Hello,

We sell radio-controlled toys under our own brand and have them made under contract. For next season we need a stunt mini quadcopter for beginners, flown in living rooms and, on still days, in the garden. It should hover, flip and land on command, and hold its place over an ordinary floor without the pilot's help. We plan on 100,000 a year. It is a cheap product, so cost matters in every piece.

Ready to fly, it must fit a 300 mm square, stand no taller than 60 mm and weigh no more than 85 g. We want 10 minutes of hovering on about 9 W, from a single 3.7 V lithium cell. For flips it needs lift of at least one and a half times its weight. Control must reach 25 m on 2.4 GHz.

The battery is charged outside the aircraft from 5 V USB. Customers must be able to swap it in seconds without tools, and must not be able to connect it the wrong way round.

It will hit things. The outward side of each rotor needs guarding, so that a bump against a wall does not stop the blades. Hair and fingers must stay out of the drive. If a rotor is held, all power to the rotors must be cut within half a second. Propellers and guards will get broken, so a customer must be able to change them with a small screwdriver.

We want one button on top to switch it on, and lights that tell front from rear in a dim room. It must pass the toy safety and radio rules in Europe and the United States.

Please tell us plainly where you fall short of any of this.

**Design reasoning**

**Ten minutes from one small cell**

Hovering time rules the layout. I start with a flying mass of 65 g, so each rotor lifts 0.065 × 9.81 / 4 = 0.16 N. A fuller tally of the pieces may reach 75 g, so I check both.

The cheapest drive is a small propeller straight on a brushed motor. Ideal hover power at a given lift goes as one over diameter. A 55 mm propeller would need 104 / 55 = 1.9 times the power of a 104 mm one, and ten minutes would become about five. So the propellers are 104 mm across. I could stretch them to 120 mm inside the 300 mm square and save another 13 %. But the guard spokes would grow from about 53 to 60 mm, and (60 / 53)³ makes them 1.45 times softer. They are soft enough already.

A 104 mm propeller takes an estimated 2 mN m at 6,000 rpm in hover, and 4.1 mN m at 8,500 rpm flat out. The motor is a stock coreless one, 7 mm across and 16 mm long, that runs at 55,000 rpm unloaded on 3.7 V. That gives 3.7 V / 5,760 rad/s = 0.64 mN m per ampere. Driving the propeller directly would take 2 / 0.64 = 3.1 A per motor. Through 5 to 1 it takes about 0.6 A, or some 2.4 A for the aircraft. Friction adds a little, but the motors are fed in pulses, so the cell's mean current is lower than theirs. Brushless motors would also do it, but each needs a three-phase controller, which a cheap toy cannot carry.

At full throttle the motor turns at 42,500 rpm and draws about 1.5 A, of which 1.3 A drives the propeller and the rest covers friction. It then needs 2.86 V of back-EMF plus 1.5 × 0.56 = 0.84 V, or 3.7 V, which a fresh cell gives.

**Gears under the propeller, motor beside it**

One spur stage does the reduction: 11 and 55 teeth of module 0.3, at a centre distance of 9.9 mm. The tooth force is 4.1 mN m / 8.25 mm = 0.5 N. That bends the pinion's teeth with about 0.5 / (1.6 × 0.3 × 0.25) = 4 MPa, against some 20 MPa that nylon bears for long, so moulded nylon on acetal is strong enough. Wear at 7 m/s is to be tested.

The motor could hang below the pod, but a 16 mm can under the wheel would end less than 5 mm above the floor, in the carpet's dust and the way of every landing. I stand it upright in a tower on the pod instead, shaft down. The blades pass about 1.4 mm above the tower. The price is height: 53.8 mm over the spinners.

The rotor shaft runs in two bought bronze bushes, whose outer faces are 11.3 mm apart. With 0.04 mm of play, a blade tip 52 mm out can wander by 0.04 / 11.3 × 52 = 0.2 mm, which is harmless. Lift pulls the shaft up until the wheel's hub bears on the lower bush, whose flange passes it to the carrier. One ABS carrier holds the motor and both bushes, so a single moulding sets the gear centres, and the thin shells clamp it, steady the bearing tube and keep the motor from rising.

The propeller is keyed on an acetal sleeve by two flats, and one screw holds it down. A snap-in spinner covers the screw. A and B propellers share the same key, so nothing stops a customer from fitting the wrong hand. A wrong one throws the aircraft over at take-off, so a raised A or B stands on both blades of each propeller and on top of its pod.

Between pod and hub, the sleeve and the propeller's stem would turn in the open, and hair would wind round them. Together they reach from 3.9 to 11.7 mm above the pod. A fixed collar on the upper shell stands 11.7 mm high round both, so it covers them whole at rest, and clears the hub's cone by about 0.4 mm. In flight, lift takes up the shaft's 0.25 mm of end float, which bares that much of the stem and widens the gap to about 0.6 mm. The four collars weigh 0.8 g.

**Two thin shells**

The airframe is an upper and a lower shell in PP with a 0.75 mm wall. ABS would be stiffer, but weighs 17 % more for the same wall and cracks sooner. At 100,000 a year, steel injection moulds pay for every plastic piece. Each shell is fed beside the flow camera, and the far side of the farthest pod lies about 135 mm away, 180 times the wall. That asks for a free-flowing grade and is a moulding risk, so the filling is to be worked out before the moulds are cut.

Windows where the mould's halves meet lean by 3 degrees. Two round pins at the tail locate the shells. The arms' 1.5 mm pins run in 2.2 mm slots, which take up unequal shrinkage along each arm. The rear slots do not point at the tail pins, so the play across them, now 0.05 mm a side, is still to be worked out. Ten screws from below join them. The white V panel is staked on, and the feet are pressed onto plugs under the pods.

**Guards that weigh little**

Each guard is a half ring in PP on three spokes. Its rim lies 6.7 mm outside the blade tips and level with them. A flat yoke slides between the shells and is held by two screws. The spokes are 1.6 mm wide, and taper from 3.2 mm deep at the root to 1.8 mm at the rim. I estimate that a push of only 0.3 N on the rim brings a spoke up to the blades. That slows a 65 g aircraft at 4.6 m/s², so an ordinary knock exceeds it. Stiffer spokes would cost mass on all four corners.

**A battery that fits one way**

The cell is a 450 mAh pouch of 20 × 38 × 8 mm. A bare pouch behind a door would be pinched and pulled by its leads, so it lives in a two-piece PP case that slides in from the rear and forms the tail. A thumb latch holds it. Side keys stop an inverted pack about 11 mm short, and the plug has one flat and one upright slot for the socket's blades. The case meets the shell before the plug bottoms.

The cell's centre lies 5.7 mm behind the middle of the rotors, which shifts the balance by 10.5 × 5.7 / 65 = 0.9 mm. The nose parts help to offset it.

**Board, sensors and wires**

One board sits above the battery with the processor, radio, inertial and pressure sensors and motor transistors. A bought flow camera looks down through the belly and holds position indoors. Foam keeps light and rotor wash off the pressure sensor. The single button stands on a tactile switch.

A blocked motor would draw about 6 A. Shunts let the controller hold it to 1.7 A and cut all four after 0.3 s. The peak is then 6.9 A. The cell's 20C rating allows 9 A, but the battery plug is rated at 7 A, which leaves almost nothing in hand. Shunts that read 2 % low would use it up, so a plug and socket of a higher rating must be found.

At low throttle a held motor would never reach 1.7 A. At a fifth of full throttle, the lowest at which the controller runs a motor, it draws 6 / 5 = 1.2 A. So the controller lowers the limit along with the throttle, to half of what a blocked motor would draw. At a fifth that is 0.6 A, while a free motor takes only about 0.2 + 1.3 × 0.2² = 0.25 A.

Motor leads come out at the top of the can, run down a duct in the tower, and are pressed into three clips along each arm. Motor plugs have two poles, lamp plugs three and the camera's four, so no kind fits another kind's socket. The lamps sit at the arm roots; I intend blue ones in front and green ones at the rear.

**Building and mending**

Each drive is built on its carrier first. The feet are pressed onto the lower shell from below. Camera, nose lens, lamps, board and drives go into it from above, and the plugs and button follow. The upper shell comes down over all of it. Then come the guards, propellers, spinners and pack.

A propeller needs a fingernail under the spinner and one screw; a guard needs two. A worn motor is harder: propellers, guards and shell must all come apart, which is 22 screws.

**Check against the brief**

The model below still lacks the larger cell, with its deeper case and belly, the stiffer guards and the stronger battery plug. All three hold up its release.

- 300 mm square: met, about 260 mm each way over the guards.
- 60 mm height: met, 53.8 mm.
- 85 g: 65 to 75 g by estimate, collars included, but the larger cell and stiffer guards come on top, so the sum is to be redone and the aircraft weighed.
- 10 minutes on 9 W from 3.7 V: missed at 75 g, the fuller tally, and to be tested. At 65 g, 2.4 A × 3.7 V = 8.9 W, and 0.45 Ah / 2.4 A = 11 minutes. At 75 g, power rises by (75 / 65)^1.5 = 1.24, and both targets are missed, at about 11 W and 9 minutes. Ten minutes at 75 g take 2.4 × 1.24 / 6 = 0.5 Ah, so the cell must grow beyond that, for its own mass and the stiffer guards', and its case and the belly must deepen with it. How far is to be worked out once the guards are settled. Would you accept 11 W or a little more?
- Lift of 1.5 times the weight: met by calculation on a full cell, 2.0 at 65 g and 1.7 at 75 g. It falls with that added mass, to 1.5 at 85 g, and as the cell runs down. So lift at the final mass and the cell's lowest voltage is to be worked out, and the end of a flight is to be tested.
- Holding its place, flips and landing: to be tested with the control software, indoors and in a still garden.
- 25 m range: to be tested.
- Battery swap without tools, one way only: met. It takes a press of the thumb and a pull, and an inverted pack stops 11 mm short of home, while the socket's blades are 3 mm long.
- USB charging: by design, and to be tested. The pack charges outside through its own plug, by a lead in the box that ends in the same kind of socket as the aircraft's. The lead's USB plug holds a charger that gives 0.4 A and stops at 4.2 V, since plain 5 V could set the cell on fire.
- Bumps must not stop the blades: missed above about 0.3 N. The spokes must be deeper on their underside and the yoke thicker, by amounts to be worked out for an ordinary knock and tested, at some cost in mass and power.
- Hair and fingers out of the drive: met for fingers, as the gears are closed in the pods, behind vents at most about 2 mm wide. For hair it is to be tested. The collars cover each sleeve and, in flight, all but 0.25 mm of each stem, but a hair can still enter the gap under the hub, which is then about 0.6 mm. If it winds up there, the hub needs a skirt round the collar. The blades are guarded on their outward half only.
- Power cut within half a second: 0.3 s by design at every throttle, as even at a fifth a held motor's 1.2 A exceeds the lowered limit of 0.6 A. This is to be tested.
- Propellers and guards changed with a screwdriver: met, though nothing stops a propeller of the wrong hand from going on. That stays open until A and B get different keys.
- One button: met. Lights for front and rear: to be tested, as both colours must show through blue shells. If green does not, its lamps need clear windows.
- Toy and radio rules: to be tested. Whether the blades may stay bare on their inner half is to be settled first, as full rings would change the guards.
- Cheap to make: not costed, which must be done before release.

design.py (build123d, millimetres) builds the pieces and their assembly, and ends with product, the parts list, where each made piece names the folder of its shop programs. Its other words: bodies: what moves as one, the first standing still; joins: how the copies of a body hold; joints: a tree, each at 0 in the pose drawn; after: joints that move first; holds_by: the pair that keeps a setting, or hand, or load; stops: copies that meet at the end of a range; couples: gears, screws, belts and cables; followers: pushed along until they touch; cables: drawn only; order: each copy with the way it comes from, and how far; show: about six seconds of the product at work; set: formed after fitting; comes_out: pulls right out; limbs: a latch, tab or flap that bends as part of its piece; yearly: how many are made in a year; spec: the ratings, loads, sizes and flows of such a product; drives: what moves each axis; balances: it walks, flies, swims or balances; tolerances: datums, sizes and fits that matter, by piece. Part 1 of 2:

FILE: design.py
"""Stunt mini quadcopter: four geared rotors on an X shell, with guards, a slide-in battery and a flow camera."""
import functools
import math

from build123d import *


# The nose points to -y. Heights count from the seam between the shells.
# In an arm's own frame x runs outward along the arm, from the rotor's axis.
SEAM = 25  # above the floor
WALL = 0.75  # of the clarified PP shells, which are translucent, tough and light
STIFF_WALL = 1  # of the small ABS pieces
DRAFT = 0.7
SHUT_OFF = 3  # lean of a window's edges, where the mould's halves shut on each other
ROOT_R = 0.3  # of inside corners
PLAY = 0.1
SLIDE_PLAY = 0.25

# Plan of the airframe
ROTOR = 68  # in x and in y
ARM_ANGLE = 57
POD_R = 12
POD_FLANK = 32  # degrees at which a pod narrows to its neck
NECK_X, NECK_HALF, NECK_R = -17, 6.2, 12
ARM_TAPER = 0.05  # a side
ARM_LENGTH = 85
ROOT_BLEND = 2.5
NOSE_R = 17.8
NOTCH_R = 4.8
TAIL_Y, TAIL_HALF, TAIL_R = 37.3, 12.6, 6
V_ANGLE = 60  # of the tail's sides, the diamond and the button

# Heights of the skin above (UP) and below (DOWN) the seam
UP, DOWN = 1, -1
POD_H = {UP: 5.8, DOWN: 7}
NECK_H = {UP: 4.9, DOWN: 5}
ROOT_H = {UP: 6.3, DOWN: 6}
BODY_H = {UP: 11.9, DOWN: 9}
FULLNESS = {UP: 0.6, DOWN: 0.68}  # 0.55 gives an elliptic shoulder
CROWN_Y, CROWN_R, BELLY_R = -6, 86, 30
ARM_SHOULDER, BODY_SHOULDER, NOSE_SHOULDER = 4.8, 6.4, 8.5

# Top of the body
DIAMOND_Y, DIAMOND_HALF, DIAMOND_H = -5.3, 16.3, 1.2
DIAMOND_TIP_R, DIAMOND_SIDE_R = 3, 6
DIMPLE_X, DIMPLE_HALF, DIMPLE_DEPTH = 6, 6.7, 0.5
BUTTON_Y, BUTTON_SPAN, BUTTON_R = 17, 5.7, 1.7
BUTTON_TOP = 13.5
BUTTON_FLOAT = 0.35  # it rests on the switch, this far under its seat, so that no tolerance holds the switch down
BUTTON_FLANGE, BUTTON_FLANGE_T, BUTTON_SEAT, BUTTON_SOCKET_L = 0.9, 1.1, 11.3, 3.5
BUTTON_GATE_FLAT = 0.6  # the flange's point is cut back, so that the gate's vestige clears the shell
BEZEL_W, BEZEL_TOP = 2.2, 12.2
PANEL_T, PANEL_INSET, PANEL_NOTCH_INSET = 0.95, 2.5, 3
PANEL_END_X, PANEL_END_R = -52, 4.6  # along the rear arms
PANEL_WAIST, PANEL_FLANK, PANEL_NOTCH_ANGLE = (10.4, 4.5), 17.5, 42
PANEL_PEGS = [(11, -23), (19, -7), (37, 20)]
PANEL_WINDOWS = [  # in the shell under the panel
    [(14, 4), (19.5, -3.5), (24, -3.5), (28.5, 5), (26, 13.5), (20, 13.5)],
    [(10.5, -19.5), (16, -21), (22, -10.5), (16, -10)],
]
TAIL_DECK = [(7, 5), (15, 19), (11.5, 28.1)]  # thinned from inside, where no panel lies
PEG_D, PEG_PAD_D, PEG_PAD_H, STAKE_D, STAKE_H = 1.6, 3.4, 0.3, 2.8, 0.65  # staked from inside
LENS_D, LENS_Y, LENS_EYE_D, LENS_PUPIL_D = 10.6, -43.5, 6.6, 1
LENS_FLANGE_D, LENS_FLANGE_Y = 12.4, -37.6

# Vents in the underside
ARM_VENT_X, ARM_VENT_L, ARM_VENT_W, ARM_VENT_Y = -44.5, 29, 1, 1  # two slits along each arm
BELLY_VENT_ENDS, BELLY_VENT_PITCH, BELLY_VENT_W = (23.7, 26, 27.5, 27.5, 27.5), 4.2, 1  # five across each flank, from front to rear
BELLY_VENT_X = 17  # their inner ends

# Pods
TOWER_D, TOWER_TOP, TOWER_FLARE = 8.7, 17.7, 1.3
DUCT_D, DUCT_OUT, DUCT_LEAN = 4.8, 1.1, 3  # the motor leads' duct on the tower
COLLAR_D, COLLAR_TOP = 6.4, 17.5  # bore at the top, which is level with the foot of the hub's cone
MARK_H, MARK_POD_X, MARK_BLADE_X = 0.25, 6.1, 22  # a raised A or B on each pod and blade, so far from the rotor's axis
TOWER_VENT_W, TOWER_VENT_ANGLE, TOWER_VENT_TOP = 1.1, 42, 14.5  # a slot on each side of the duct; it widens downward by the shut-off's lean
EAR_R, EAR_ANGLE, EAR_D, EAR_TOP, EAR_SEAT = 11.4, 54, 3.9, 4.3, -2
FOOT_AXIS, FOOT_T, FOOT_BEND = -3.5, 1, 6
FOOT_OUT, FOOT_LEAN, FOOT_TOP = 11.6, 3, -5
FOOT_HALF, TOE_HALF, TOE_X = 6.4, 5.4, -1.6
FOOT_PLUG_X, FOOT_PLUG_D, FOOT_PLUG_L, FOOT_PEG_X = 6.6, 3, 4.2, 0  # a foot is pressed onto a plug of the pod and clocked by its own peg

# Drive: a 7 x 16 coreless motor and one spur stage of 5 to 1
MODULE, PINION_TEETH, GEAR_TEETH = 0.3, 11, 55
PRESSURE_ANGLE, SHIFT, BACKLASH = 20, 0.25, 0.09  # the teeth mesh with the centres 0.1 off either way
PINION_ADDENDUM, GEAR_ADDENDUM, DEDENDUM = 1.2, 0.7, 1.4  # in modules
MOTOR_X = -MODULE * (PINION_TEETH + GEAR_TEETH) / 2
MOTOR_D, MOTOR_L, MOTOR_SHAFT_D, MOTOR_SHAFT_L = 7, 16, 1, 4  # size 0716
MOTOR_NOSE_D, MOTOR_NOSE_L, MOTOR_FLAT, PINION_HOLE_D = 2.4, 0.3, 0.8, 4.5
PINION_Z, PINION_W, PINION_STOP_Z = -4.7, 3, -5.3
GEAR_Z, GEAR_W, GEAR_RIM_D = -4.1, 1.6, 13.8
GEAR_HOLES, GEAR_HOLE_D, GEAR_HOLE_R = 6, 3, 4.4
GEAR_HUB_D, GEAR_HUB_Z = 3.4, -5.2
SHAFT_D, SHAFT_PLAY, SHAFT_FLOAT = 1.5, 0.04, 0.25
SHAFT_END_D, SHAFT_END_L, SHAFT_HEAD_D, SHAFT_HEAD_H = 1.3, 3.3, 2.2, 0.5
SHAFT_SEAT_D, SHAFT_SEAT_L = 1.52, 3  # under the gear
BUSH_D, BUSH_L, BUSH_FLANGE_D, BUSH_FLANGE_T = 3, 2.5, 4, 0.4
KNURL_GRIP, LIGHT_GRIP, RIB_GRIP, PINION_GRIP, FOOT_GRIP = 0.04, 0.04, 0.1, 0.05, 0.09  # of the press fits in plastic; a knurl rises 0.03 more
KNURL_LIMITS, KNURL_BORE_LIMITS = [0, 0.05], [-0.025, 0.04]  # under and over the drawn diameter, so that the loosest pair still grips
PINION_LIMITS, FOOT_LIMITS = [-0.03, 0.03], [-0.035, 0.035]  # likewise
DECK_Z, DECK_T = -2, 1  # carrier floors and lamp boards, between the bosses
TUBE_D, TUBE_Z, TUBE_TOP = 4.8, -1.2, 9.3
SOCKET_TOP, CRUSH_RIBS, CRUSH_RIB_D = 3, 6, 0.8  # of the carrier's motor socket
WING, WING_W, WING_PIN_D, WING_PIN_L, GUSSET_H = (-8.3, 6.15), 2.5, 1.1, 1.4, 3
WEB_T, BRACE_HALF = 1.4, 5  # a web and a flat brace tie the carrier's tube to its socket and wings
FORK_D, FORK_TOP = 1, 7  # two posts hold a motor's leads in line with the duct
KEEPER_Y, KEEPER_GAP = 3, 0.25  # ribs in a tower's top keep the motor in mesh
MOTOR_Z = DECK_Z + DECK_T
LEAD_DROP_X = MOTOR_X - MOTOR_D / 2 - 0.45  # the leads run down the can here
SLEEVE_D, SLEEVE_TOP = 4.6, 15.1
SPIGOT_D, SPIGOT_FLATS = 3.5, 2.9
SLEEVE_Z = TUBE_TOP + BUSH_FLANGE_T
GEAR_HUB_TOP = TUBE_Z - BUSH_FLANGE_T - SHAFT_FLOAT

# Propellers
PROP_R, PROP_ANGLE = 52, 38.5
HUB_D, HUB_Z, HUB_TOP, STEM_D = 8.4, 19.3, 24.8, 5.4
HUB_FLOOR, HUB_CONE, CUP_D, MOUTH_H = 1, 1.8, 6.2, 0.4  # the cup for the spinner ends level with the hub, over a cone
LUG_R, LUG_ANGLE, NAIL_NOTCH = 2.75, 50, (3, 0.8)  # two lugs in the cup, and a notch over each for a fingernail
SPIGOT_TOP = HUB_Z - HUB_FLOOR
STEM_Z = SLEEVE_TOP + 0.55  # the screw clamps the hub's floor on the spigot, and the stem stays clear by the height of its gate's vestige
TIP_R = (4, 2)  # leading and trailing corner
BLADE_EDGE = 0.65  # blunt enough to fill
BLADE_ROWS = [  # radius, chord in plan, drop to the trailing edge, camber, thickness
    (1.5, 6.8, 4.1, 0.1, 1.3),
    (8, 11.2, 4.5, 0.4, 1.15),
    (12, 13.5, 4.7, 0.6, 1.05),
    (17, 14.8, 4.7, 0.7, 0.95),
    (28, 13.3, 4.1, 0.6, 0.9),
    (40, 11, 3.1, 0.5, 0.9),
    (53, 8.5, 2, 0.3, 0.85),
]
SPINNER_D, SPINNER_H = 7.8, 4
LEGS, LEG_W, LEG_L, LEG_T = 4, 1.7, 5.4, 1.05  # the spinner's legs
LEG_BARB, CATCH_H, CATCH_ANGLE = 0.3, 4.7, 40  # their barbs catch 0.2 under the lugs

# Guards
RIM_INNER_R, RIM_Z, RIM_SPAN = 58.7, 24.5, 180
RIM_W, RIM_END_W, RIM_H, RIM_EDGE_R = 3.8, 2.1, 2.1, 0.4
KNOB_D = 5.8
SPOKE_W, SPOKE_DEPTH, SPOKE_ANGLE, SPOKE_ROOT_ANGLE = 1.6, (3.2, 1.8), 51, 26  # deep at the root, where a bump bends it most
SPOKE_Z, SPOKE_END_Z, SPOKE_SAG = 1, 23.9, 4.3
BAND_T, BAND_TOP, BAND_ANGLE = 1.1, 2.8, 33
EYE_D, EYE_T, YOKE_W, YOKE_PLAY, YOKE_LEAD_IN = 3.3, 0.9, 2.6, 0.2, 0.25  # the yoke slides in between the shells

# Screws and bosses
SCREW_D, SCREW_L, SCREW_HEAD_D, SCREW_HEAD_H = 1.4, 5, 2.7, 1.16
PILOT_D, CLEAR_D, WELL_D, BOSS_D = 1.1, 1.6, 3.1, 3.1
NECK_SCREW_X, ROOT_SCREW_X, RIB_X = -21, -67.5, -43
NOSE_SCREW, TAIL_PIN = (10.5, -30), (14, 23.5)
PIN_D, PIN_L, STUB_D = 1.5, 2, 2.4
PIN_SLOT_L = 2.2  # the two tail pins locate the shells; the arms' pins run in slots, which take up unequal shrinkage
SHELL_CLEAR_D = 1.8  # ISO 273 coarse, for the screws between the shells
SPRUE_X = 5.7  # each shell is fed by a stub that ends in free air, one on either side of the flow camera

# Battery pack: its tail shows
SHELL_END = 29
CELL, CELL_Y, CELL_Z = (20, 38, 8), 5.7, -2.1  # 3.7 V 450 mAh with its protection board
PACK_HALF, PACK_FRONT, PACK_TOP, PACK_BOTTOM = 11.2, -18, 2.9, -7.1
LATCH_HALF, LATCH_SLIT, LATCH_GAP, LATCH_RIBS = 7.8, 0.7, 0.75, (30.9, 32.3, 33.7)
LATCH_PIVOT, SLIT_Z = (36.2, 3.5), 1.2  # the slits run on down the rear wall, which is the spring
TONGUE_HALF, TONGUE_Y, TONGUE_Z, BARB_H = 5, 25.6, 3.8, 0.95  # the barb lies low, in line with the spring, so that a pull does not swing it out
LATCH_T, LATCH_RIB_R, LATCH_ANGLE = 1.15, 0.45, 7
LATCH_BACK = SHELL_END + LATCH_GAP + 0.8  # the inside of its front wall
STOP, STOP_Y, STOP_Z = (3.5, 1.2), 31.7, 7.3  # a rib under the latch ends its travel
PACK_PINS, PACK_SIDE, PACK_LEAD_IN = [(10.4, 32), (8.8, -15.7)], 0.85, 0.4
PACK_BOSS_TOP, PACK_SEAT = -5.2, -6.4  # the lid's pins pass through the tray, and are staked in wells under it
KEY_W, KEY_H, KEY_Y, KEY_PLAY = 1.1, 1.2, 17.5, 0.35  # a key along each side, above the middle: upside down, the pack stops 11 short
ROOF_RIB_X, ROOF_RIB_Y = 9.5, 21.3  # two ribs lead the pack from the mouth under the board
PLUG, POWER_SOCKET, CONTACT_PITCH = (8, 4.6, 4.2), (8, 4), 2.5
BLADES = {1: (1.6, 0.6), -1: (0.6, 1.6)}  # plus lies flat and minus stands upright, so the plug fits one way only
PLUG_OUT, PLUG_GAP = 1, 0.3  # the pack stops on the shell before its plug bottoms

# Electrics
BOARD_Z, BOARD_T, BOARD_HOLE_D = 3.2, 0.8, 1.7
BOARD_CORNERS = [(13, -25), (18.5, -15), (18.5, 15), (15, 19.5), (8, 21)]
BOARD_SCREWS = [(13.4, 15), (-13.4, 15), (13.4, -15), (-13.4, -15)]
TAIL_HOLE_D = 1.1
PORT_X, MOTOR_PORT_Y, LAMP_PORT_Y, FLOW_PORT = 15, 3, 9.3, (-7.6, -21.2)
MOTOR_POLES, LAMP_POLES, FLOW_POLES = 2, 3, 4  # no plug fits a socket of another kind
PORT_L, PORT_H, PORT_PITCH = 4.5, 1.5, 1.2  # Molex Pico-EZmate
SWITCH, SWITCH_H, PLUNGER_D, PLUNGER_Z, SWITCH_TRAVEL = (4.5, 4.5, 3), 7, 2, 2.4, 0.25  # C&K PTS647
BAROMETER, FOAM_D, FOAM_T = (7.6, 10.4), 6, 5
FOAM_GRIP, FOAM_SQUEEZE, FOAM_SOCKET_Z = 0.08, 0.4, 6.4
FLOW_Y, FLOW_BODY, FLOW_LENS_D, FLOW_Z = -30.5, (8, 8, 4.5), 4.6, -5.6
LAMP_BOARD, LAMP_BOARD_X, LAMP_X, LAMP_PEG_X, LAMP_PAD_X = (14, 5.4), -65.5, -63, -60.2, -71
LAMP_PEG_D, LAMP_PAD_Y, WIRE_HOLE_D, AERIAL_PAD = 1.2, 1.2, 0.6, (11.2, -22)
LEAD_D, LAMP_LEAD_D, CELL_LEAD_D = 0.7, 0.5, 1.1
LEAD_LANE, AERIAL_LANE, CELL_LEAD_X = 3.5, -4.5, 7.2
CLIP_XS, CLIP_SLOT, CLIP_DEPTH = (-26.5, RIB_X, -57), 1.35, 2  # forks along each arm pinch a motor's two leads under the seam

CORNERS = {"front left": (1, -1), "front right": (-1, -1), "rear right": (-1, 1), "rear left": (1, 1)}
ARMS = [Location((sx * ROTOR, sy * ROTOR, 0), (0, 0, sy * (90 - sx * (90 - ARM_ANGLE)))) for sx, sy in CORNERS.values()]
HANDS = [-sx * sy for sx, sy in CORNERS.values()]  # 1: A, clockwise from above; -1: B
ON_BASE = (Align.CENTER, Align.CENTER, Align.MIN)
HIGH = 20  # clear of every shell


# ---------------------------------------------------------------- helpers
def tan(degrees):
    return math.tan(math.radians(degrees))


def polar(radius, degrees):
    return Vector(radius * math.cos(math.radians(degrees)), radius * math.sin(math.radians(degrees)))


def ease(t):
    t = min(max(t, 0), 1)
    return t * t * (3 - 2 * t)


def both(*points):
    """The points and their mirror images across the centre line."""
    return [(s * x, y) for x, y in points for s in (1, -1)]


def mirrored(half):
    """A whole outline from its left half."""
    return half + [(-x, y) for x, y in half[::-1]]


def on_arm(x, y=0, z=0, arm=ARMS[3]):
    return (arm * Pos(x, y, z)).position


def on_arms(*points):
    return [tuple(on_arm(x, y, 0, arm))[:2] for arm in ARMS for x, y in points]


def meet(p, d, q, e):
    """Where the line through p along d meets the line through q along e."""
    return p + d * ((q - p).cross(e).Z / d.cross(e).Z)


def rounded_path(*corners):
    """Straight runs through (point, radius), with an arc at each inner corner."""
    edges, last = [], corners[0][0]
    for (a, _), (b, radius), (c, _) in zip(corners, corners[1:], corners[2:]):
        come, go = (b - a).normalized(), (c - b).normalized()
        cut = radius * tan(come.get_angle(go) / 2)
        if (b - come * cut - last).length > 1e-4:
            edges.append(Edge.make_line(last, b - come * cut))
        last = b + go * cut
        if radius:
            edges.append(Edge.make_tangent_arc(b - come * cut, come, last))
    if (corners[-1][0] - last).length > 1e-4:
        edges.append(Edge.make_line(last, corners[-1][0]))
    return Wire(edges)


def rounded_face(*corners):
    """A closed outline through (point, radius), facing up."""
    corners = [(Vector(p), radius) for p, radius in corners]
    start = ((corners[0][0] + corners[-1][0]) / 2, 0)
    face = Face(rounded_path(start, *corners, start))
    return face if face.normal_at().Z > 0 else Face(rounded_path(start, *corners[::-1], start))


def oblong(length, width, x=0, y=0):
    return Face.make_rect(length, width, Plane((x, y, 0)))


def drafted(face, base, tip, draft=DRAFT):
    """A prism that has the face's outline at height base and narrows toward height tip."""
    prism = Solid.extrude_taper(face, Vector(0, 0, abs(tip - base)), draft)
    return Pos(0, 0, base) * (prism if tip > base else prism.mirror(Plane.XY))


def rib(length, width, tip, root, x=0, y=0, draft=DRAFT):
    """A rib or window of this size at height tip, wider toward its root."""
    more = 2 * abs(root - tip) * tan(draft)
    return drafted(oblong(length + more, width + more, x, y), root, tip, draft)


def post(d, tip, root, x=0, y=0, draft=DRAFT):
    """A round post or core pin of diameter d at height tip, thicker toward its root."""
    plane = Plane((x, y, tip), z_dir=(0, 0, root - tip))
    if not draft:
        return Solid.make_cylinder(d / 2, abs(root - tip), plane)
    return Solid.make_cone(d / 2, d / 2 + abs(root - tip) * tan(draft), abs(root - tip), plane)


def turned(*corners, arc=360):
    """A solid of revolution about z through (radius, height) or (radius, height, corner radius)."""
    face = rounded_face(*[(c[:2], c[2] if len(c) > 2 else 0) for c in corners])
    return Solid.revolve(Plane.XZ * face, arc, Axis.Z)


def pilot(mouth, end, x=0, y=0):
    """The cored hole for a thread-forming screw, with its lead-in."""
    way = math.copysign(0.25, end - mouth)
    return Pos(x, y) * turned((0, mouth), (CLEAR_D / 2, mouth), (PILOT_D / 2, mouth + way), (PILOT_D / 2, end), (0, end))


def pin(d, root, tip, x=0, y=0):
    """A locating pin with a lead-in."""
    way = math.copysign(0.3, tip - root)
    return Pos(x, y) * turned((0, root), (d / 2, root), (d / 2, tip - way), (d / 2 - 0.2, tip), (0, tip))


def staked_pin(d, root, seat, x, y, staked):
    """A pin with its head formed under the seat, or as moulded with the same volume."""
    r, head = d / 2, STAKE_D / 2
    if staked:
        return Pos(x, y) * turned((0, root), (r, root), (r, seat), (head, seat), (head, seat - STAKE_H), (0, seat - STAKE_H))
    return pin(d, root, seat - STAKE_H * (head / r) ** 2, x, y)


def slit(length, width, x=0, y=0):
    """The outline of a slot with round ends."""
    with BuildSketch() as outline:
        with Locations((x, y)):
            SlotOverall(length, width)
    return outline.sketch.face()


def letter(hand, low, high):
    """An A or a B, 3 high, as a prism between two heights. Its head points to -x, so it is read from outside."""
    with BuildPart() as part:
        with BuildSketch(Plane.XY.offset(low)):
            if hand > 0:
                Polygon((-1.2, -1.5), (1.2, -1.5), (1.2, 1), (0.7, 1.5), (-0.7, 1.5), (-1.2, 1), align=None)
            else:
                Polygon((-1.2, -1.5), (0.7, -1.5), (1.2, -1), (1.2, 1), (0.7, 1.5), (-1.2, 1.5), align=None)
            with Locations((0, 0.625)):
                Rectangle(1.4, 0.75, mode=Mode.SUBTRACT)
            with Locations((0, -1 if hand > 0 else -0.625)):
                Rectangle(1.4, 1.5 if hand > 0 else 0.75, mode=Mode.SUBTRACT)
        extrude(amount=high - low)
    return Rot(0, 0, 90) * part.part.solid()


def behind(y, lean):
    """All that lies to the rear of a drafted face at y. lean 1: its top leans forward."""
    return Pos(0, y) * Rot(lean * DRAFT, 0, 0) * Solid.make_box(2 * 22, HIGH, 2 * HIGH, Plane((-22, 0, -HIGH)))


# ---------------------------------------------------------------- the skin
def arm_half(x):
    return NECK_HALF + ARM_TAPER * (NECK_X - x)


def arm_edge(side, inset=0):
    """A point on one straight edge of the rear left arm, and its direction toward the body."""
    a, b = (on_arm(x, side * (arm_half(x) - inset)) for x in (NECK_X, -ARM_LENGTH))
    return a, (b - a).normalized()


def pod_edge(side):
    """The corners of that edge from the pod's widest place to the neck."""
    corner = on_arm(-POD_R * tan(POD_FLANK / 2), side * POD_R)
    neck = meet(corner, polar(1, ARM_ANGLE + side * POD_FLANK), *arm_edge(side))
    return (on_arm(0, side * POD_R), 0), (corner, POD_R), (neck, NECK_R)


def nose_tip(inset=0):
    """Where the V's rounded point lies, and the corner that its radius is drawn in."""
    edge, way = arm_edge(-1, inset)
    apex = meet(edge, way, Vector(0, 0), Vector(0, 1))
    tip = apex + Vector(0, (NOSE_R - inset) * (1 / -way.X - 1))
    return tip, meet(edge, way, tip, Vector(1, 0))


def height(p, side, front_arm=False):
    """How far the crown of the skin stands from the seam over the point p."""
    x = (Vector(abs(p.X), abs(p.Y)) - Vector(ROTOR, ROTOR)).dot(polar(1, ARM_ANGLE))
    neck = NECK_H[side]
    z = neck + (POD_H[side] - neck) * ease((x - NECK_X + 5) / 13)
    if front_arm:
        return z + (ROOT_H[side] - neck) * max(0, (x - NECK_SCREW_X) / (ROOT_SCREW_X - NECK_SCREW_X)) ** 1.3
    r = math.hypot(p.X, p.Y - CROWN_Y)
    swell = math.cos(min(r / CROWN_R, 1) * math.pi / 2) ** 2 if side == UP else 1 - ease((r - BELLY_R) / (CROWN_R - BELLY_R))
    return z + (BODY_H[side] - neck) * swell


def arch(ends, side, wall, sink=0, front_arm=False):
    """A section from rim to rim: a shoulder at each of the ends (point, inward normal, width) and the crown between them."""
    full, shoulders = FULLNESS[side], []
    crown = lambda p: height(p, side, front_arm) - wall - sink
    lifted = lambda p, z: Vector(p.X, p.Y, side * z)
    for rim, inward, width in ends:
        foot, top, low = rim + inward * wall, rim + inward * width, -0.6 - wall / 2 - sink
        handle, slope = (width - wall) * full, (crown(top) - crown(top - inward * 0.01)) / 0.01
        shoulders.append([
            lifted(foot, low),
            lifted(foot + inward * crown(top) * tan(2 * DRAFT), low + full * (crown(top) - low)),
            lifted(top - inward * handle, crown(top) - slope * handle),
            lifted(top, crown(top)),
        ])
    a, b = shoulders
    across = [a[3] + (b[3] - a[3]) * (k / 4) for k in range(5)]
    top = Edge.make_spline([lifted(p, crown(p)) for p in across], parameters=list(range(5)))
    return Wire([Edge.make_bezier(*a), top, Edge.make_bezier(*b[::-1]), Edge.make_line(b[0], a[0])]), a


def pod_end(shoulder, sx, sy):
    """The outer half of a pod: its shoulder turned about the rotor's axis."""
    centre = Vector(sx * ROTOR, sy * ROTOR)
    top, low = (centre + Vector(0, 0, p.Z) for p in (shoulder[3], shoulder[0]))
    outline = Wire([Edge.make_bezier(*shoulder), *Wire.make_polygon([shoulder[3], top, low, shoulder[0]], close=False).edges()])
    return Solid.revolve(Face(outline), 180, Axis(centre, (0, 0, sx * sy)))


def rim_end(rim, run, turn, width, sx=1, sy=1):
    """The end of a section, so far along a rim, mirrored into a corner of the airframe."""
    t = min(run / rim.length, 1)
    p, way = rim.position_at(t), rim.tangent_at(t)
    return Vector(sx * p.X, sy * p.Y), Vector(sx * turn * way.Y, -sy * turn * way.X), width


@functools.cache
def vee(side, wall=0, sink=0):
    """One loft from the rear left pod through the body to the rear right pod. sink lowers it under the panel."""
    tip, corner = nose_tip()
    front = rounded_path(*pod_edge(-1), (corner, NOSE_R), (tip, 0))
    tail = Vector(TAIL_HALF, TAIL_Y)
    notch = meet(*arm_edge(1), tail, polar(1, -V_ANGLE))
    back = rounded_path(*pod_edge(1), (notch, NOTCH_R), (tail, TAIL_R), (Vector(0, TAIL_Y), 0))
    steps, arches = 38, []
    for k in range(2 * steps + 1):
        sx, run = (1, k * back.length / steps) if k <= steps else (-1, (2 * steps - k) * back.length / steps)
        t = max(0, (run - 40) / (back.length - 40))
        front_run = run + (front.length - back.length) * t * t * (2.6 - 1.6 * t)
        front_width = ARM_SHOULDER + (BODY_SHOULDER - ARM_SHOULDER) * ease((front_run - 25) / 60) + (NOSE_SHOULDER - BODY_SHOULDER) * ease((front_run - 100) / 30)
        back_width = ARM_SHOULDER + (BODY_SHOULDER - ARM_SHOULDER) * (ease((run - 25) / 35) - ease((run - 65) / 15))
        ends = rim_end(front, front_run, 1, front_width, sx), rim_end(back, run, -1, back_width, sx)
        arches.append(arch(ends, side, wall, sink * ease((run - 38) / 13)))
    return Solid.make_loft([a[0] for a in arches]).fuse(pod_end(arches[0][1], 1, 1), pod_end(arches[-1][1], -1, 1))


@functools.cache
def front_arm(side, wall=0):
    """The front left arm with its pod, as one loft."""
    rims = [rounded_path(*pod_edge(s), (on_arm(-ARM_LENGTH, s * arm_half(-ARM_LENGTH)), 0)) for s in (-1, 1)]
    steps, arches = 34, []
    for k in range(steps + 1):
        run = k * ARM_LENGTH / steps
        width = ARM_SHOULDER + (BODY_SHOULDER - ARM_SHOULDER) * ease((run - 25) / 50)
        (a, a_in, _), (b, b_in, _) = (rim_end(rim, run, turn, width, 1, -1) for rim, turn in zip(rims, (1, -1)))
        if run > 25:
            a_in, b_in = (b - a).normalized(), (a - b).normalized()
        arches.append(arch(((a, a_in, width), (b, b_in, width)), side, wall, front_arm=True))
    return Solid.make_loft([a[0] for a in arches]).fuse(pod_end(arches[0][1], 1, -1))


def to_seam(solid, side):
    return solid.split(Plane.XY, Keep.TOP if side == UP else Keep.BOTTOM)


@functools.cache
def skin(side, wall=0):
    """Half of the airframe up to the battery's tail: its outside, or with a wall the room inside."""
    body = to_seam(vee(side, wall, PANEL_T if wall and side == UP else 0), side)
    arm = to_seam(front_arm(side, wall), side)
    arms = arm, arm.mirror(Plane.YZ)
    whole = body.fuse(*arms).solid()
    roots = [e for e in new_edges(body, *arms, combined=whole) if abs(e.center().Z) > 0.2 and e.center().length < 40]
    return whole.fillet(ROOT_BLEND, roots).cut(behind(SHELL_END - wall, side)).solid()


def dome(lift):
    """The body's crown, raised by lift."""
    reach = 40
    line = Edge.make_spline([(r, 0, height(Vector(0, CROWN_Y - r), UP) + lift) for r in range(0, reach + 1, 5)])
    outline = Wire([line, *Wire.make_polygon([line @ 1, (reach, 0, 0), (0, 0, 0), line @ 0], close=False).edges()])
    return Pos(0, CROWN_Y) * Solid.revolve(Face(outline), 360, Axis.Z)


# ---------------------------------------------------------------- outlines on top of the body
def diamond_face(grow=0):
    half = DIAMOND_HALF + grow / math.sin(math.radians(V_ANGLE))
    long = half * tan(V_ANGLE)
    tip, flank = DIAMOND_TIP_R + grow, DIAMOND_SIDE_R + grow
    return rounded_face(((0, DIAMOND_Y - long), tip), ((half, DIAMOND_Y), flank), ((0, DIAMOND_Y + long), tip + 4), ((-half, DIAMOND_Y), flank))


def dimple_face(sx):
    long = DIMPLE_HALF * tan(V_ANGLE)
    return rounded_face(((sx * DIMPLE_X, DIAMOND_Y - long), 1), ((sx * (DIMPLE_X + DIMPLE_HALF), DIAMOND_Y), 2.5), ((sx * DIMPLE_X, DIAMOND_Y + long), 1))


def button_face(grow=0):
    radius = BUTTON_R + grow
    return rounded_face(*[(Vector(0, BUTTON_Y) + polar(BUTTON_SPAN + 2 * radius, a), radius) for a in (-90, 30, 150)])


def panel_face(grow=0):
    """The V: along the body's sides, out onto the rear arms, round the notches and in to the diamond."""
    tip, corner = nose_tip(PANEL_INSET - grow)
    end = on_arm(PANEL_END_X + grow), polar(1, ARM_ANGLE + 90)
    outer, inner = arm_edge(-1, PANEL_INSET - grow), arm_edge(1, PANEL_NOTCH_INSET - grow)
    tail = Vector(PANEL_WAIST) + polar(PANEL_FLANK, V_ANGLE) + polar(grow, 90 - PANEL_NOTCH_ANGLE), polar(1, -PANEL_NOTCH_ANGLE)
    deck = Vector(PANEL_WAIST) + polar(grow, 90 + V_ANGLE), polar(1, V_ANGLE)
    half = [
        (corner, NOSE_R - PANEL_INSET + grow - 0.05),
        (meet(*outer, *end), PANEL_END_R + grow),
        (meet(*inner, *end), PANEL_END_R + grow),
        (meet(*inner, *tail), NOTCH_R + PANEL_INSET - grow),
        (meet(*tail, *deck), 0.4 + grow),
        (deck[0] - deck[1] * 4, 0),
    ]
    return rounded_face(*half, *[(Vector(-p.X, p.Y), radius) for p, radius in half[::-1]])


def panel_recess(grow):
    """The room of the panel and all above it, round the diamond."""
    with BuildPart() as room:
        extrude(Pos(0, 0, 2) * panel_face(grow), HIGH)
        extrude(diamond_face(PLAY - grow), 2 * HIGH, mode=Mode.SUBTRACT)
        add(Pos(0, 0, -PANEL_T) * vee(UP), mode=Mode.SUBTRACT)
    return room.part.solid()


# ---------------------------------------------------------------- shells
EARS = [tuple(polar(EAR_R, s * EAR_ANGLE))[:2] for s in (1, -1)]
WINGS = [(WING[0], s * WING[1]) for s in (1, -1)]
WELL_SEAT = DECK_Z - 0.8
SLOT_H = EYE_T + YOKE_PLAY
FOOT_PLUG_END = -POD_H[DOWN] - FOOT_PLUG_L
LATCH_SEAT = TONGUE_Z + WALL + 0.2
PLUG_FACE = PACK_FRONT - PLUG_OUT
SOCKET_FACE = PLUG_FACE - PLUG_GAP
BOARD_POST_Y = SOCKET_FACE - POWER_SOCKET[1] - 3 * PLAY - PIN_D / 2
SPRUES = {UP: (SPRUE_X, FLOW_Y), DOWN: (-SPRUE_X, FLOW_Y)}
PIN_SPOTS = [*on_arms((RIB_X, 0)), *both(TAIL_PIN)]
SHELL_SCREWS = [*on_arms((NECK_SCREW_X, 0), (ROOT_SCREW_X, 0)), *both(NOSE_SCREW)]


def tower(wall=0):
    """A motor tower that flares into its pod, or with a wall the room inside, whose mouth leads the motor in."""
    top, radius, waist = TOWER_TOP - wall, TOWER_D / 2 - wall, POD_H[UP] + 0.6
    foot = radius + (top - waist) * tan(DRAFT)
    flare = [(0, 3.5), (foot + 0.9, 3.5), (foot, waist)] if wall else [(0, 3), (foot, 3), (foot + TOWER_FLARE, waist - 2.1), (foot, waist, 4)]
    return Pos(MOTOR_X, 0) * turned(*flare, (radius, top, 0.2 if wall else 0.7), (0, top))


def duct(wall=0):
    """The swelling on a tower's inboard side, in which the motor's leads run down."""
    top, radius, base = TOWER_TOP - 0.3 - wall * 0.8, DUCT_D / 2 - wall, 3.8 - 2 * wall
    x = MOTOR_X - TOWER_D / 2 - DUCT_OUT + DUCT_D / 2
    return Pos(x, 0) * turned((0, base), (radius + (top - base) * tan(DUCT_LEAN), base), (radius, top, 1.4 - wall), (0, top))


def hair_collar():
    """A fixed collar on a pod, round the sleeve and the propeller's stem, which turn. Its bore is formed from above."""
    foot, bore = POD_H[UP] - WALL / 2, COLLAR_D / 2
    slope = (COLLAR_TOP - foot) * tan(DRAFT)
    return turned((bore - slope, foot), (bore + WALL + slope, foot), (bore + WALL, COLLAR_TOP), (bore, COLLAR_TOP))


def tower_vents():
    """Two slots beside the duct. They run on down through the flare, so the core forms them."""
    inner, outer = MOTOR_D / 2 - 0.5, TOWER_D / 2 + TOWER_FLARE - 0.5
    blade = rib(outer - inner, TOWER_VENT_W, TOWER_VENT_TOP, 3, (outer + inner) / 2, draft=SHUT_OFF)
    blade = blade.fillet(0.5, blade.edges().group_by(Axis.Z)[-1].filter_by(Axis.X))
    return [Pos(MOTOR_X, 0) * Rot(0, 0, 180 + s * TOWER_VENT_ANGLE) * blade for s in (1, -1)]


def foam_socket():
    """A tube under the roof with three beads that bite the sensor's foam, and a rib across it that presses the foam on the board."""
    bore, mouth = (FOAM_D - FOAM_GRIP) / 2, FOAM_SOCKET_Z
    with BuildPart() as part:
        add(post(FOAM_D + 2 * WALL, mouth, 13))
        add(turned((0, mouth), (bore + 0.2, mouth), (bore, mouth + 0.3), (bore, mouth + 2), (bore - 0.06, 13), (0, 13)), mode=Mode.SUBTRACT)
        add(rib(FOAM_D + WALL, WALL, BOARD_Z + BOARD_T + FOAM_T - FOAM_SQUEEZE, 13))
        with PolarLocations(bore, 3, 90):
            add(pin(CRUSH_RIB_D, 13, mouth + 0.6))
    return Pos(BAROMETER) * part.part.solid()


def peg_seat(x, y):
    """The underside of the pad on which a panel's peg is staked."""
    return round(height(Vector(x, y), UP) - PANEL_T - WALL - PEG_PAD_H, 1)


def socket_end(x, y):
    """How high a pin's socket is cored, under the upper shell's skin."""
    return height(Vector(x, y), UP, front_arm=y < 0) - STIFF_WALL


def lens_seat(side):
    """Two ribs that hold the flange of the nose lens."""
    return [rib(LENS_EYE_D, WALL, 0, side * 10, 0, LENS_FLANGE_Y + y) for y in (-WALL / 2 - 0.15, STIFF_WALL + WALL / 2 + 0.15)]


def lens_notch():
    return Solid.make_cylinder(LENS_D / 2 + PLAY / 2, LENS_FLANGE_Y - LENS_Y, Plane((0, LENS_FLANGE_Y, 0), z_dir=(0, -1, 0)))


def bay_mouth(side):
    """The opening for the battery in a shell's rear wall, with the notches for its keys and, above, the window for its latch."""
    deep = PACK_TOP + SLIDE_PLAY if side == UP else PLAY - PACK_BOTTOM  # the sill is level with the rails
    notch = KEY_PLAY if side == UP else KEY_H + KEY_PLAY
    steps = [(PACK_HALF + SLIDE_PLAY, 2.4, deep), (PACK_HALF + KEY_W + SLIDE_PLAY, 2, notch)]  # half width, length, depth from the seam
    if side == UP:
        steps.append((TONGUE_HALF + 2 * SLIDE_PLAY, 2, LATCH_SEAT))
    mouth, *notches = [rib(2 * half, length, side * depth, 0, 0, SHELL_END, SHUT_OFF) for half, length, depth in steps]
    return mouth.fuse(*notches)


def arm_ribs(side):
    """The cross rib of each arm, with the boss of its pin or slot. The leads pass between the upper and the lower one."""
    with BuildPart() as guide:
        add(rib(WALL, 2 * POD_R - 4, side * CLIP_DEPTH, side * 9, RIB_X))
        if side == UP:
            more = 2 * WALL + 2 * 9 * tan(DRAFT)
            add(drafted(slit(PIN_SLOT_L + more, PIN_D + more, RIB_X), 9, 0))
        else:
            add(post(PIN_D + WALL, 0, -9, RIB_X))
    return [arm * guide.part.solid() for arm in ARMS]


def lead_clips():
    """The forks in the lower shell, into which the motor leads are pressed before it is closed."""
    half = CLIP_SLOT / 2
    with BuildPart() as clip:
        add(rib(WALL, CLIP_SLOT + 2 * STIFF_WALL, 0, -9))
        with BuildSketch(Plane.YZ):
            Polygon(*mirrored([(half + 0.3, 0), (half + 0.02, -0.5), (half, -CLIP_DEPTH)]), align=None)
        extrude(amount=WALL, both=True, mode=Mode.SUBTRACT)
    return [arm * Pos(x, hand * LEAD_LANE) * clip.part.solid() for arm, hand in zip(ARMS, HANDS) for x in CLIP_XS]


def underside_vents():
    """The slits along the arms and across the belly's flanks. They pierce only the skin, and pass under the arms' ribs."""
    vents = [arm * drafted(slit(ARM_VENT_L, ARM_VENT_W, ARM_VENT_X, s * ARM_VENT_Y), -9, -3.4) for arm in ARMS for s in (1, -1)]
    for k, end in enumerate(BELLY_VENT_ENDS):
        y = (k - (len(BELLY_VENT_ENDS) - 1) / 2) * BELLY_VENT_PITCH
        vents += [drafted(slit(end - BELLY_VENT_X, BELLY_VENT_W + PLAY, sx * (end + BELLY_VENT_X) / 2, y), -10, -4) for sx in (1, -1)]
    return Compound(vents).cut(Pos(0, 0, PLAY) * skin(DOWN, WALL)).solids()


def hanging_posts(root):
    """What reaches below the seam: the screw bosses, a post that holds the flow camera down, and the sprue's stub."""
    posts = [*[(BOSS_D, p) for p in SHELL_SCREWS], (PIN_D, (0, FLOW_Y)), (STUB_D, SPRUES[UP])]
    return [post(d, DECK_Z + DECK_T, root, *p) for d, p in posts]


def standing_posts(root):
    """What reaches above the seam: the main board's bosses, a post under its front edge, and the sprue's stub."""
    posts = [*[(BOSS_D, p) for p in BOARD_SCREWS], (PIN_D, (0, BOARD_POST_Y)), (STUB_D, SPRUES[DOWN])]
    return [post(d, BOARD_Z, root, *p) for d, p in posts]


@functools.cache
def upper_outside():
    """The upper shell before it is hollowed."""
    with BuildPart() as crest:
        add(drafted(diamond_face(), 9.3, 15, 1))
        add(dome(DIAMOND_H), mode=Mode.INTERSECT)
        rim = max(crest.faces(), key=lambda f: f.center().Z).outer_wire().edges()
        chamfer(rim, DIAMOND_H - 0.3)
        for sx in (1, -1):
            add(drafted(dimple_face(sx), 14, 11, 10).cut(dome(DIAMOND_H - DIMPLE_DEPTH)), mode=Mode.SUBTRACT)
        add(drafted(button_face(BEZEL_W + 0.4), 15, BEZEL_TOP, 10), mode=Mode.SUBTRACT)  # the bezel runs on round the button's point
        bezel = drafted(button_face(BEZEL_W + 0.2), 9.2, BEZEL_TOP, 3)
        add(bezel.fillet(0.7, bezel.edges().group_by(Axis.Z)[-1]))
    ear = turned((0, 0), (EAR_D / 2, 0), (EAR_D / 2 - 0.1, EAR_TOP, 1), (0, EAR_TOP))
    with BuildPart() as part:
        add(skin(UP))
        motor_tower = tower().fuse(duct())
        add([crest.part, *[arm * motor_tower for arm in ARMS], *[Pos(p) * ear for p in on_arms(*EARS)]])
        add([arm * hair_collar() for arm in ARMS])
        add([arm * Pos(MARK_POD_X, 0) * letter(hand, POD_H[UP] - WALL / 2, POD_H[UP] + MARK_H) for arm, hand in zip(ARMS, HANDS)])
        add(panel_recess(PLAY), mode=Mode.SUBTRACT)
        add(hanging_posts(0))
    return part.part


@functools.cache
def upper_hollow():
    """All that the core takes out of the upper shell."""
    deck = rounded_face(*[(p, 1) for p in mirrored(TAIL_DECK)])
    with BuildPart() as window:
        add(drafted(diamond_face(-1.6), 6, 14))
        add(drafted(button_face(BEZEL_W + 0.6), 5, 15), mode=Mode.SUBTRACT)
        add(dome(DIAMOND_H - DIMPLE_DEPTH - WALL), mode=Mode.INTERSECT)
        add(drafted(oblong(2 * (DIMPLE_X - 1), 30, 0, DIAMOND_Y - 3), 9, 14).intersect(dome(DIAMOND_H - WALL - 0.05)).solid())
    with BuildPart() as room:
        add(skin(UP, WALL))
        with Locations(*ARMS):
            add(tower(WALL).fuse(duct(WALL)))
        add([window.part, drafted(deck, 4, 14).intersect(dome(-WALL)).solid(), drafted(button_face(BUTTON_FLANGE + 0.3), 6, BUTTON_SEAT)])
        bosses = hanging_posts(13)
        bosses += [post(BOSS_D, 0, 9, *p) for p in on_arms(*EARS)] + [post(PIN_D + 2 * WALL, 0, 13, *p) for p in both(TAIL_PIN)]
        bosses += [post(WING_W - WALL, 0, 9, *p) for p in on_arms(*WINGS)]
        bosses += [post(PEG_PAD_D, peg_seat(*p), 13, *p) for p in both(*PANEL_PEGS)]
        bosses += [arm * rib(WALL, 1.6, MOTOR_Z + MOTOR_L + KEEPER_GAP, TOWER_TOP, MOTOR_X, s * KEEPER_Y) for arm in ARMS for s in (1, -1)]
        roof = SHELL_END - WALL / 2 - ROOF_RIB_Y
        bosses += [rib(WALL, roof, PACK_TOP + SLIDE_PLAY, 13, *p) for p in both((ROOF_RIB_X, ROOF_RIB_Y + roof / 2))] + [foam_socket()]
        add(bosses + arm_ribs(UP) + lens_seat(UP), mode=Mode.SUBTRACT)
        holes = [pilot(DECK_Z + DECK_T, height(Vector(p), UP, front_arm=True) - WALL, *p) for p in SHELL_SCREWS]
        holes += [pilot(0, EAR_SEAT + SCREW_L + 0.5, *p) for p in on_arms(*EARS)]
        holes += [post(PIN_D, socket_end(*p), 0, *p) for p in both(TAIL_PIN)]
        holes += [arm * drafted(slit(PIN_SLOT_L, PIN_D + PLAY, RIB_X), 0, socket_end(*p)) for arm, p in zip(ARMS, on_arms((RIB_X, 0)))]
        holes += [post(TUBE_D + 0.3, 7, 3, *p) for p in on_arms((0, 0))] + [arm * vent for arm in ARMS for vent in tower_vents()]
        holes += [post(PEG_D + 2 * PLAY, 12, 4, *p, draft=0) for p in both(*PANEL_PEGS)]
        holes += [drafted(rounded_face(*[((sx * x, y), 2) for x, y in corners]), 5, 13) for corners in PANEL_WINDOWS for sx in (1, -1)]
        holes += [drafted(button_face(0.25), BUTTON_SEAT - 1, 14), to_seam(lens_notch(), UP), bay_mouth(UP)]
        add(holes)
    return room.part


def make_upper_shell():
    with BuildPart() as part:
        add(upper_outside())
        add(upper_hollow(), mode=Mode.SUBTRACT)
    return part.part


def guard_slot():
    """The guard's yoke slides in here, between the shells."""
    (x, y), r = EARS[0], EYE_D / 2 + PLAY
    return drafted(rounded_face(((x - r, y + r), r), ((x - r, -y - r), r), ((POD_R + 3, -y - r), 0), ((POD_R + 3, y + r), 0)), 0, -SLOT_H)


def bay_fittings():
    """Rails for the battery, posts for the main board and the frame of the power socket."""
    floor, length = -BODY_H[DOWN] + WALL / 2, SHELL_END - WALL / 2 - PACK_FRONT
    middle = PACK_FRONT + length / 2
    with BuildPart() as part:
        for sx in (1, -1):
            add(rib(WALL, length, PACK_BOTTOM + 2, floor, sx * (PACK_HALF + SLIDE_PLAY + WALL / 2), middle))
            add(rib(WALL, length, PACK_BOTTOM - PLAY, floor, sx * PACK_HALF / 2, middle))
        add(standing_posts(floor))
        width, depth = POWER_SOCKET
        add(rib(width + 2 * WALL + 0.4, WALL, 0, floor, 0, SOCKET_FACE - depth - PLAY - WALL / 2))
        for sx in (1, -1):
            add(rib(WALL, depth, 0, floor, sx * (width / 2 + 0.2 + WALL / 2), SOCKET_FACE - depth / 2 - WALL))
    return part.part.solids()


@functools.cache
def lower_outside():
    """The lower shell before it is hollowed."""
    with BuildPart() as part:
        add(skin(DOWN))
        add([post(EAR_D, EAR_SEAT, -SLOT_H, *p) for p in on_arms(*EARS)])
        add([pin(FOOT_PLUG_D, WALL - POD_H[DOWN], FOOT_PLUG_END, *p) for p in on_arms((FOOT_PLUG_X, 0))])
        wells = [post(WELL_D, WELL_SEAT, -12, *p) for p in SHELL_SCREWS] + [post(WELL_D, EAR_SEAT, -9, *p) for p in on_arms(*EARS)]
        add([*wells, *underside_vents()], mode=Mode.SUBTRACT)
        add(standing_posts(0) + [pin(PIN_D, 0, PIN_L, *p) for p in PIN_SPOTS])
    return part.part

@functools.cache
def lower_hollow():
    """All that the core takes out of the lower shell."""
    floor = -POD_H[DOWN]
    with BuildPart() as room:
        add(skin(DOWN, WALL))
        bosses = [post(WELL_D + 2 * WALL, DECK_Z, -12, *p) for p in SHELL_SCREWS[:-2]]
        bosses += [post(WELL_D + 2 * WALL, DECK_Z + DECK_T, -12, *p) for p in both(NOSE_SCREW)]
        bosses += [post(WELL_D + 2 * WALL, -SLOT_H, -9, *p) for p in on_arms(*EARS)]
        bosses += [post(PIN_D + WALL, 0, -12, *p) for p in both(TAIL_PIN)]
        bosses += [post(WING_PIN_D + 2 * WALL + PLAY, DECK_Z, -9, *p) for p in on_arms(*WINGS)]
        bosses += [post(STUB_D, PINION_STOP_Z, -9, *p) for p in on_arms((MOTOR_X, 0))]
        bosses += [post(LAMP_PEG_D + WALL, DECK_Z, -12, *p) for p in on_arms((LAMP_PEG_X, 0))]
        bosses += [pin(LAMP_PEG_D, DECK_Z - 1, DECK_Z + DECK_T + 0.5, *p) for p in on_arms((LAMP_PEG_X, 0))]
        bosses += [post(FLOW_LENS_D + 2 * WALL + 2 * PLAY, FLOW_Z, -12, 0, FLOW_Y), *bay_fittings()]
        bosses += [rib(WALL, FLOW_BODY[1] / 2, FLOW_Z + 1.5, -12, *p) for p in both((FLOW_BODY[0] / 2 + PLAY + WALL / 2, FLOW_Y))]
        add(bosses + arm_ribs(DOWN) + lead_clips() + lens_seat(DOWN), mode=Mode.SUBTRACT)
        holes = [post(SHELL_CLEAR_D, WELL_SEAT - 0.5, 0, *p) for p in SHELL_SCREWS]
        holes += [post(SHELL_CLEAR_D, EAR_SEAT - 0.5, 0, *p) for p in on_arms(*EARS)] + [arm * guard_slot() for arm in ARMS]
        holes += [post(CLEAR_D, floor - 1, floor + 2, *p) for p in on_arms((FOOT_PEG_X, 0))]
        holes += [post(FOOT_PLUG_D - 2 * WALL - PLAY, FOOT_PLUG_END + WALL, floor + 2, *p) for p in on_arms((FOOT_PLUG_X, 0))]
        holes += [post(WING_PIN_D + PLAY, DECK_Z - 2 * WING_PIN_L + 0.2, DECK_Z, *p) for p in on_arms(*WINGS)]
        holes += [pilot(BOARD_Z, BOARD_Z + BOARD_T - SCREW_L - 0.6, *p) for p in BOARD_SCREWS]
        holes += [post(FLOW_LENS_D + 2 * PLAY, -12, FLOW_Z, 0, FLOW_Y, draft=0), to_seam(lens_notch(), DOWN), bay_mouth(DOWN)]
        add(holes)
    return room.part


def make_lower_shell():
    with BuildPart() as part:
        add(lower_outside())
        add(lower_hollow(), mode=Mode.SUBTRACT)
    return part.part


def panel_pegs(staked):
    return [staked_pin(PEG_D, height(Vector(p), UP) - PANEL_T / 2, peg_seat(*p), *p, staked) for p in both(*PANEL_PEGS)]


def make_v_panel(staked=True):
    with BuildPart() as part:
        add(panel_recess(0))
        add(vee(UP), mode=Mode.INTERSECT)
        add(panel_pegs(staked))
    return part.part


def make_button():
    """Its socket slips over the switch's long stem, so it stands on the board while the shell is closed over it."""
    flange, ceiling, seat = BUTTON_SEAT - BUTTON_FLOAT, BUTTON_TOP - BUTTON_FLANGE_T, BOARD_Z + BOARD_T + SWITCH_H
    under, mouth, bore = flange - BUTTON_FLANGE_T, seat - BUTTON_SOCKET_L, (PLUNGER_D + PLAY) / 2
    with BuildPart() as part:
        add(drafted(button_face(), flange, BUTTON_TOP, 1))
        fillet(part.edges().group_by(Axis.Z)[-1], 0.6)
        plan = button_face(BUTTON_FLANGE)
        add(drafted(plan, under, flange).split(Plane.XZ.offset(-plan.bounding_box().min.Y - BUTTON_GATE_FLAT), Keep.BOTTOM))
        add(drafted(button_face(-STIFF_WALL), under, ceiling, 1), mode=Mode.SUBTRACT)
        add(post(2 * (bore + STIFF_WALL), mouth, ceiling + STIFF_WALL / 2, 0, BUTTON_Y))
        fillet(part.edges().filter_by_position(Axis.Z, ceiling - PLAY, ceiling + PLAY), ROOT_R)
        # Three ribs carry a hard press from the socket to the sides
        reach = BUTTON_SPAN / 2 + BUTTON_R - STIFF_WALL / 2
        with Locations((0, BUTTON_Y)):
            with PolarLocations(0, 3, 90):
                add(rib(reach, STIFF_WALL, seat, ceiling + STIFF_WALL / 2, reach / 2))
            add(turned((0, mouth), (bore + 0.25, mouth), (bore, mouth + 0.4), (bore, seat), (bore / 2, seat), (bore / 2, ceiling), (0, ceiling)), mode=Mode.SUBTRACT)
    return part.part


def make_nose_lens():
    """A dummy lens. Its axis is z, and its flange's front face lies at 0."""
    long, r, eye = LENS_FLANGE_Y - LENS_Y, LENS_D / 2, LENS_EYE_D / 2
    front = r - long * tan(DRAFT)
    with BuildPart() as part:
        add(turned(
            (0, long - 0.65), (LENS_PUPIL_D / 2 - 0.1, long - 0.65), (LENS_PUPIL_D / 2, long - 0.4), (eye - 0.5, long - 0.55, 2), (eye, long - 0.7), (eye + 0.7, long), (front, long, 0.5), (r, 0),
            (LENS_FLANGE_D / 2, 0), (LENS_FLANGE_D / 2, -STIFF_WALL), (r - STIFF_WALL, -STIFF_WALL), (front - STIFF_WALL, long - 1.7, ROOT_R), (0, long - 1.5),
        ))
    return part.part


# ---------------------------------------------------------------- feet and guards
def foot_bowl(wall=0):
    """The foot's outer face, or with a wall its inner face: a leg that leans in and curls under."""
    top, sole = FOOT_OUT - FOOT_AXIS - wall, -SEAM + wall
    heel = top - (FOOT_TOP - sole) * tan(FOOT_LEAN)
    rise = heel * tan(2) if wall else 0
    return Pos(FOOT_AXIS, 0) * Rot(0, 0, -90) * turned((0, FOOT_TOP), (top, FOOT_TOP), (heel, sole + rise, FOOT_BEND - wall), (0, sole - rise / 4), arc=180)


def foot_outside():
    plan = rounded_face(((TOE_X - FOOT_HALF + TOE_HALF, FOOT_HALF), FOOT_HALF - 0.5), ((TOE_X - FOOT_HALF + TOE_HALF, -FOOT_HALF), FOOT_HALF - 0.5), ((POD_R + 8, -FOOT_HALF), 0), ((POD_R + 8, FOOT_HALF), 0))
    lean = math.degrees(math.atan((FOOT_HALF - TOE_HALF) / (SEAM + FOOT_TOP)))
    with BuildPart() as part:
        add(drafted(plan, FOOT_TOP, -SEAM - 1, lean))
        add(foot_bowl(), mode=Mode.INTERSECT)
    return part.part


def foot_gap():
    """The opening between the foot's top plate and its toe, round its socket."""
    under, back, front = -POD_H[DOWN] - 1, FOOT_AXIS - 1, POD_R + 1
    slope = (front - back) * tan(DRAFT)
    with BuildPart() as part:
        with BuildSketch(Plane.XZ):
            Polygon((back, under + slope), (back, -SEAM), (front, -SEAM), (front, under), align=None)
        extrude(amount=FOOT_HALF + 1, both=True)
        add(foot_bowl(FOOT_T), mode=Mode.INTERSECT)
        low, wide = FOOT_PLUG_END + 0.3, FOOT_PLUG_D + 2 * WALL
        nose = FOOT_PLUG_X - wide / 2
        sections = [Wire.make_rect(wide + 2 * more, 2 * (under - low + more), Plane((x, 0, under), x_dir=(0, 1, 0), z_dir=(1, 0, 0))) for x, more in ((nose, 0), (front, 0.15))]
        add(Solid.make_loft(sections, ruled=True), mode=Mode.SUBTRACT)
    return part.part


def foot_seat():
    """The top of the foot, where the pod sits, with a peg and the socket for the pod's plug."""
    floor, bore = -POD_H[DOWN], (FOOT_PLUG_D - FOOT_GRIP) / 2
    with BuildPart() as part:
        add(turned((0, floor), (POD_R - 2.4, floor), (POD_R - 1.2, FOOT_TOP), (0, FOOT_TOP)))
        add(pin(CLEAR_D - PLAY, floor, floor + WALL, FOOT_PEG_X), mode=Mode.SUBTRACT)
        with Locations((FOOT_PLUG_X, 0)):
            add(turned((0, floor), (bore + 0.3, floor), (bore, floor - 0.4), (bore, FOOT_PLUG_END), (0, FOOT_PLUG_END)))
    return part.part


def make_foot():
    with BuildPart() as part:
        add(foot_outside())
        add([foot_gap(), foot_seat()], mode=Mode.SUBTRACT)
    return part.part


def spoke_line(root_angle, rim_angle):
    """The centre line of a spoke, which sags under the blades on its way up to the rim."""
    root = polar(POD_R + PLAY + BAND_T / 2, root_angle) + Vector(0, 0, SPOKE_Z)
    end = polar(RIM_INNER_R + SPOKE_DEPTH[1] / 2 + PLAY, rim_angle) + Vector(0, 0, SPOKE_END_Z)
    return Edge.make_three_point_arc(root, (root + end) / 2 - Vector(0, 0, SPOKE_SAG), end)


def sector(inner, outer, angle):
    """A piece of a ring, so many degrees to each side of x."""
    arcs = [Edge.make_three_point_arc(*[polar(r, a * angle) for a in way]) for r, way in ((outer, (-1, 0, 1)), (inner, (1, 0, -1)))]
    return Face(Wire([arcs[0], Edge.make_line(arcs[0] @ 1, arcs[1] @ 0), arcs[1], Edge.make_line(arcs[1] @ 1, arcs[0] @ 0)]))


def make_guard():
    inner = POD_R + PLAY
    with BuildPart() as part:
        # Flat rim, slimmer toward its ends, with a knob at each
        with BuildSketch(Plane.XY.offset(RIM_Z - RIM_H / 2)) as rim:
            with BuildLine():
                bore = ThreePointArc(*[polar(RIM_INNER_R, s * RIM_SPAN / 2) for s in (-1, 0, 1)])
                edge = ThreePointArc(*[polar(RIM_INNER_R + (RIM_END_W if s else RIM_W), s * RIM_SPAN / 2) for s in (-1, 0, 1)])
                Line(bore @ 0, edge @ 0)
                Line(bore @ 1, edge @ 1)
            make_face()
            with Locations(*[polar(RIM_INNER_R + RIM_END_W / 2, s * RIM_SPAN / 2) for s in (1, -1)]):
                Circle(KNOB_D / 2)
            fillet([v for v in rim.vertices() if v.X > 0], RIM_EDGE_R)
        extrude(amount=RIM_H)
        fillet(part.edges().filter_by(Plane.XY), RIM_EDGE_R)
        # Spokes, flared into the rim
        for s in (-1, 0, 1):
            add(spoke(spoke_line(s * SPOKE_ROOT_ANGLE, s * SPOKE_ANGLE)))
        # Band round the pod, and the yoke with an eye at each end
        band = drafted(sector(inner, inner + BAND_T, BAND_ANGLE), -EYE_T, BAND_TOP)
        add(band.fillet(0.35, band.edges().group_by(Axis.Z)[-1]))
        add(yoke())
    return part.part


def yoke():
    """The flat bow that the pod's two ear screws clamp. Its leading edge and its eyes are chamfered."""
    eye, outer, lead_in = EYE_D / 2, POD_R - 2 * PLAY, YOKE_LEAD_IN
    inner = outer - YOKE_W
    bow = turned((inner + lead_in, 0), (outer, 0), (outer, -EYE_T), (inner + lead_in, -EYE_T), (inner, lead_in - EYE_T), (inner, -lead_in), arc=2 * EAR_ANGLE)
    with BuildPart() as part:
        add(bow.rotate(Axis.Z, -EAR_ANGLE))
        extrude(sector(EAR_R, POD_R + PLAY + BAND_T / 2, BAND_ANGLE - 1), -EYE_T, dir=(0, 0, 1))
        with Locations(*EARS):
            add(turned((0, 0), (eye - lead_in, 0), (eye, -lead_in), (eye, lead_in - EYE_T), (eye - lead_in, -EYE_T), (0, -EYE_T)))
            Hole(CLEAR_D / 2, HIGH)
    return part.part.solid()
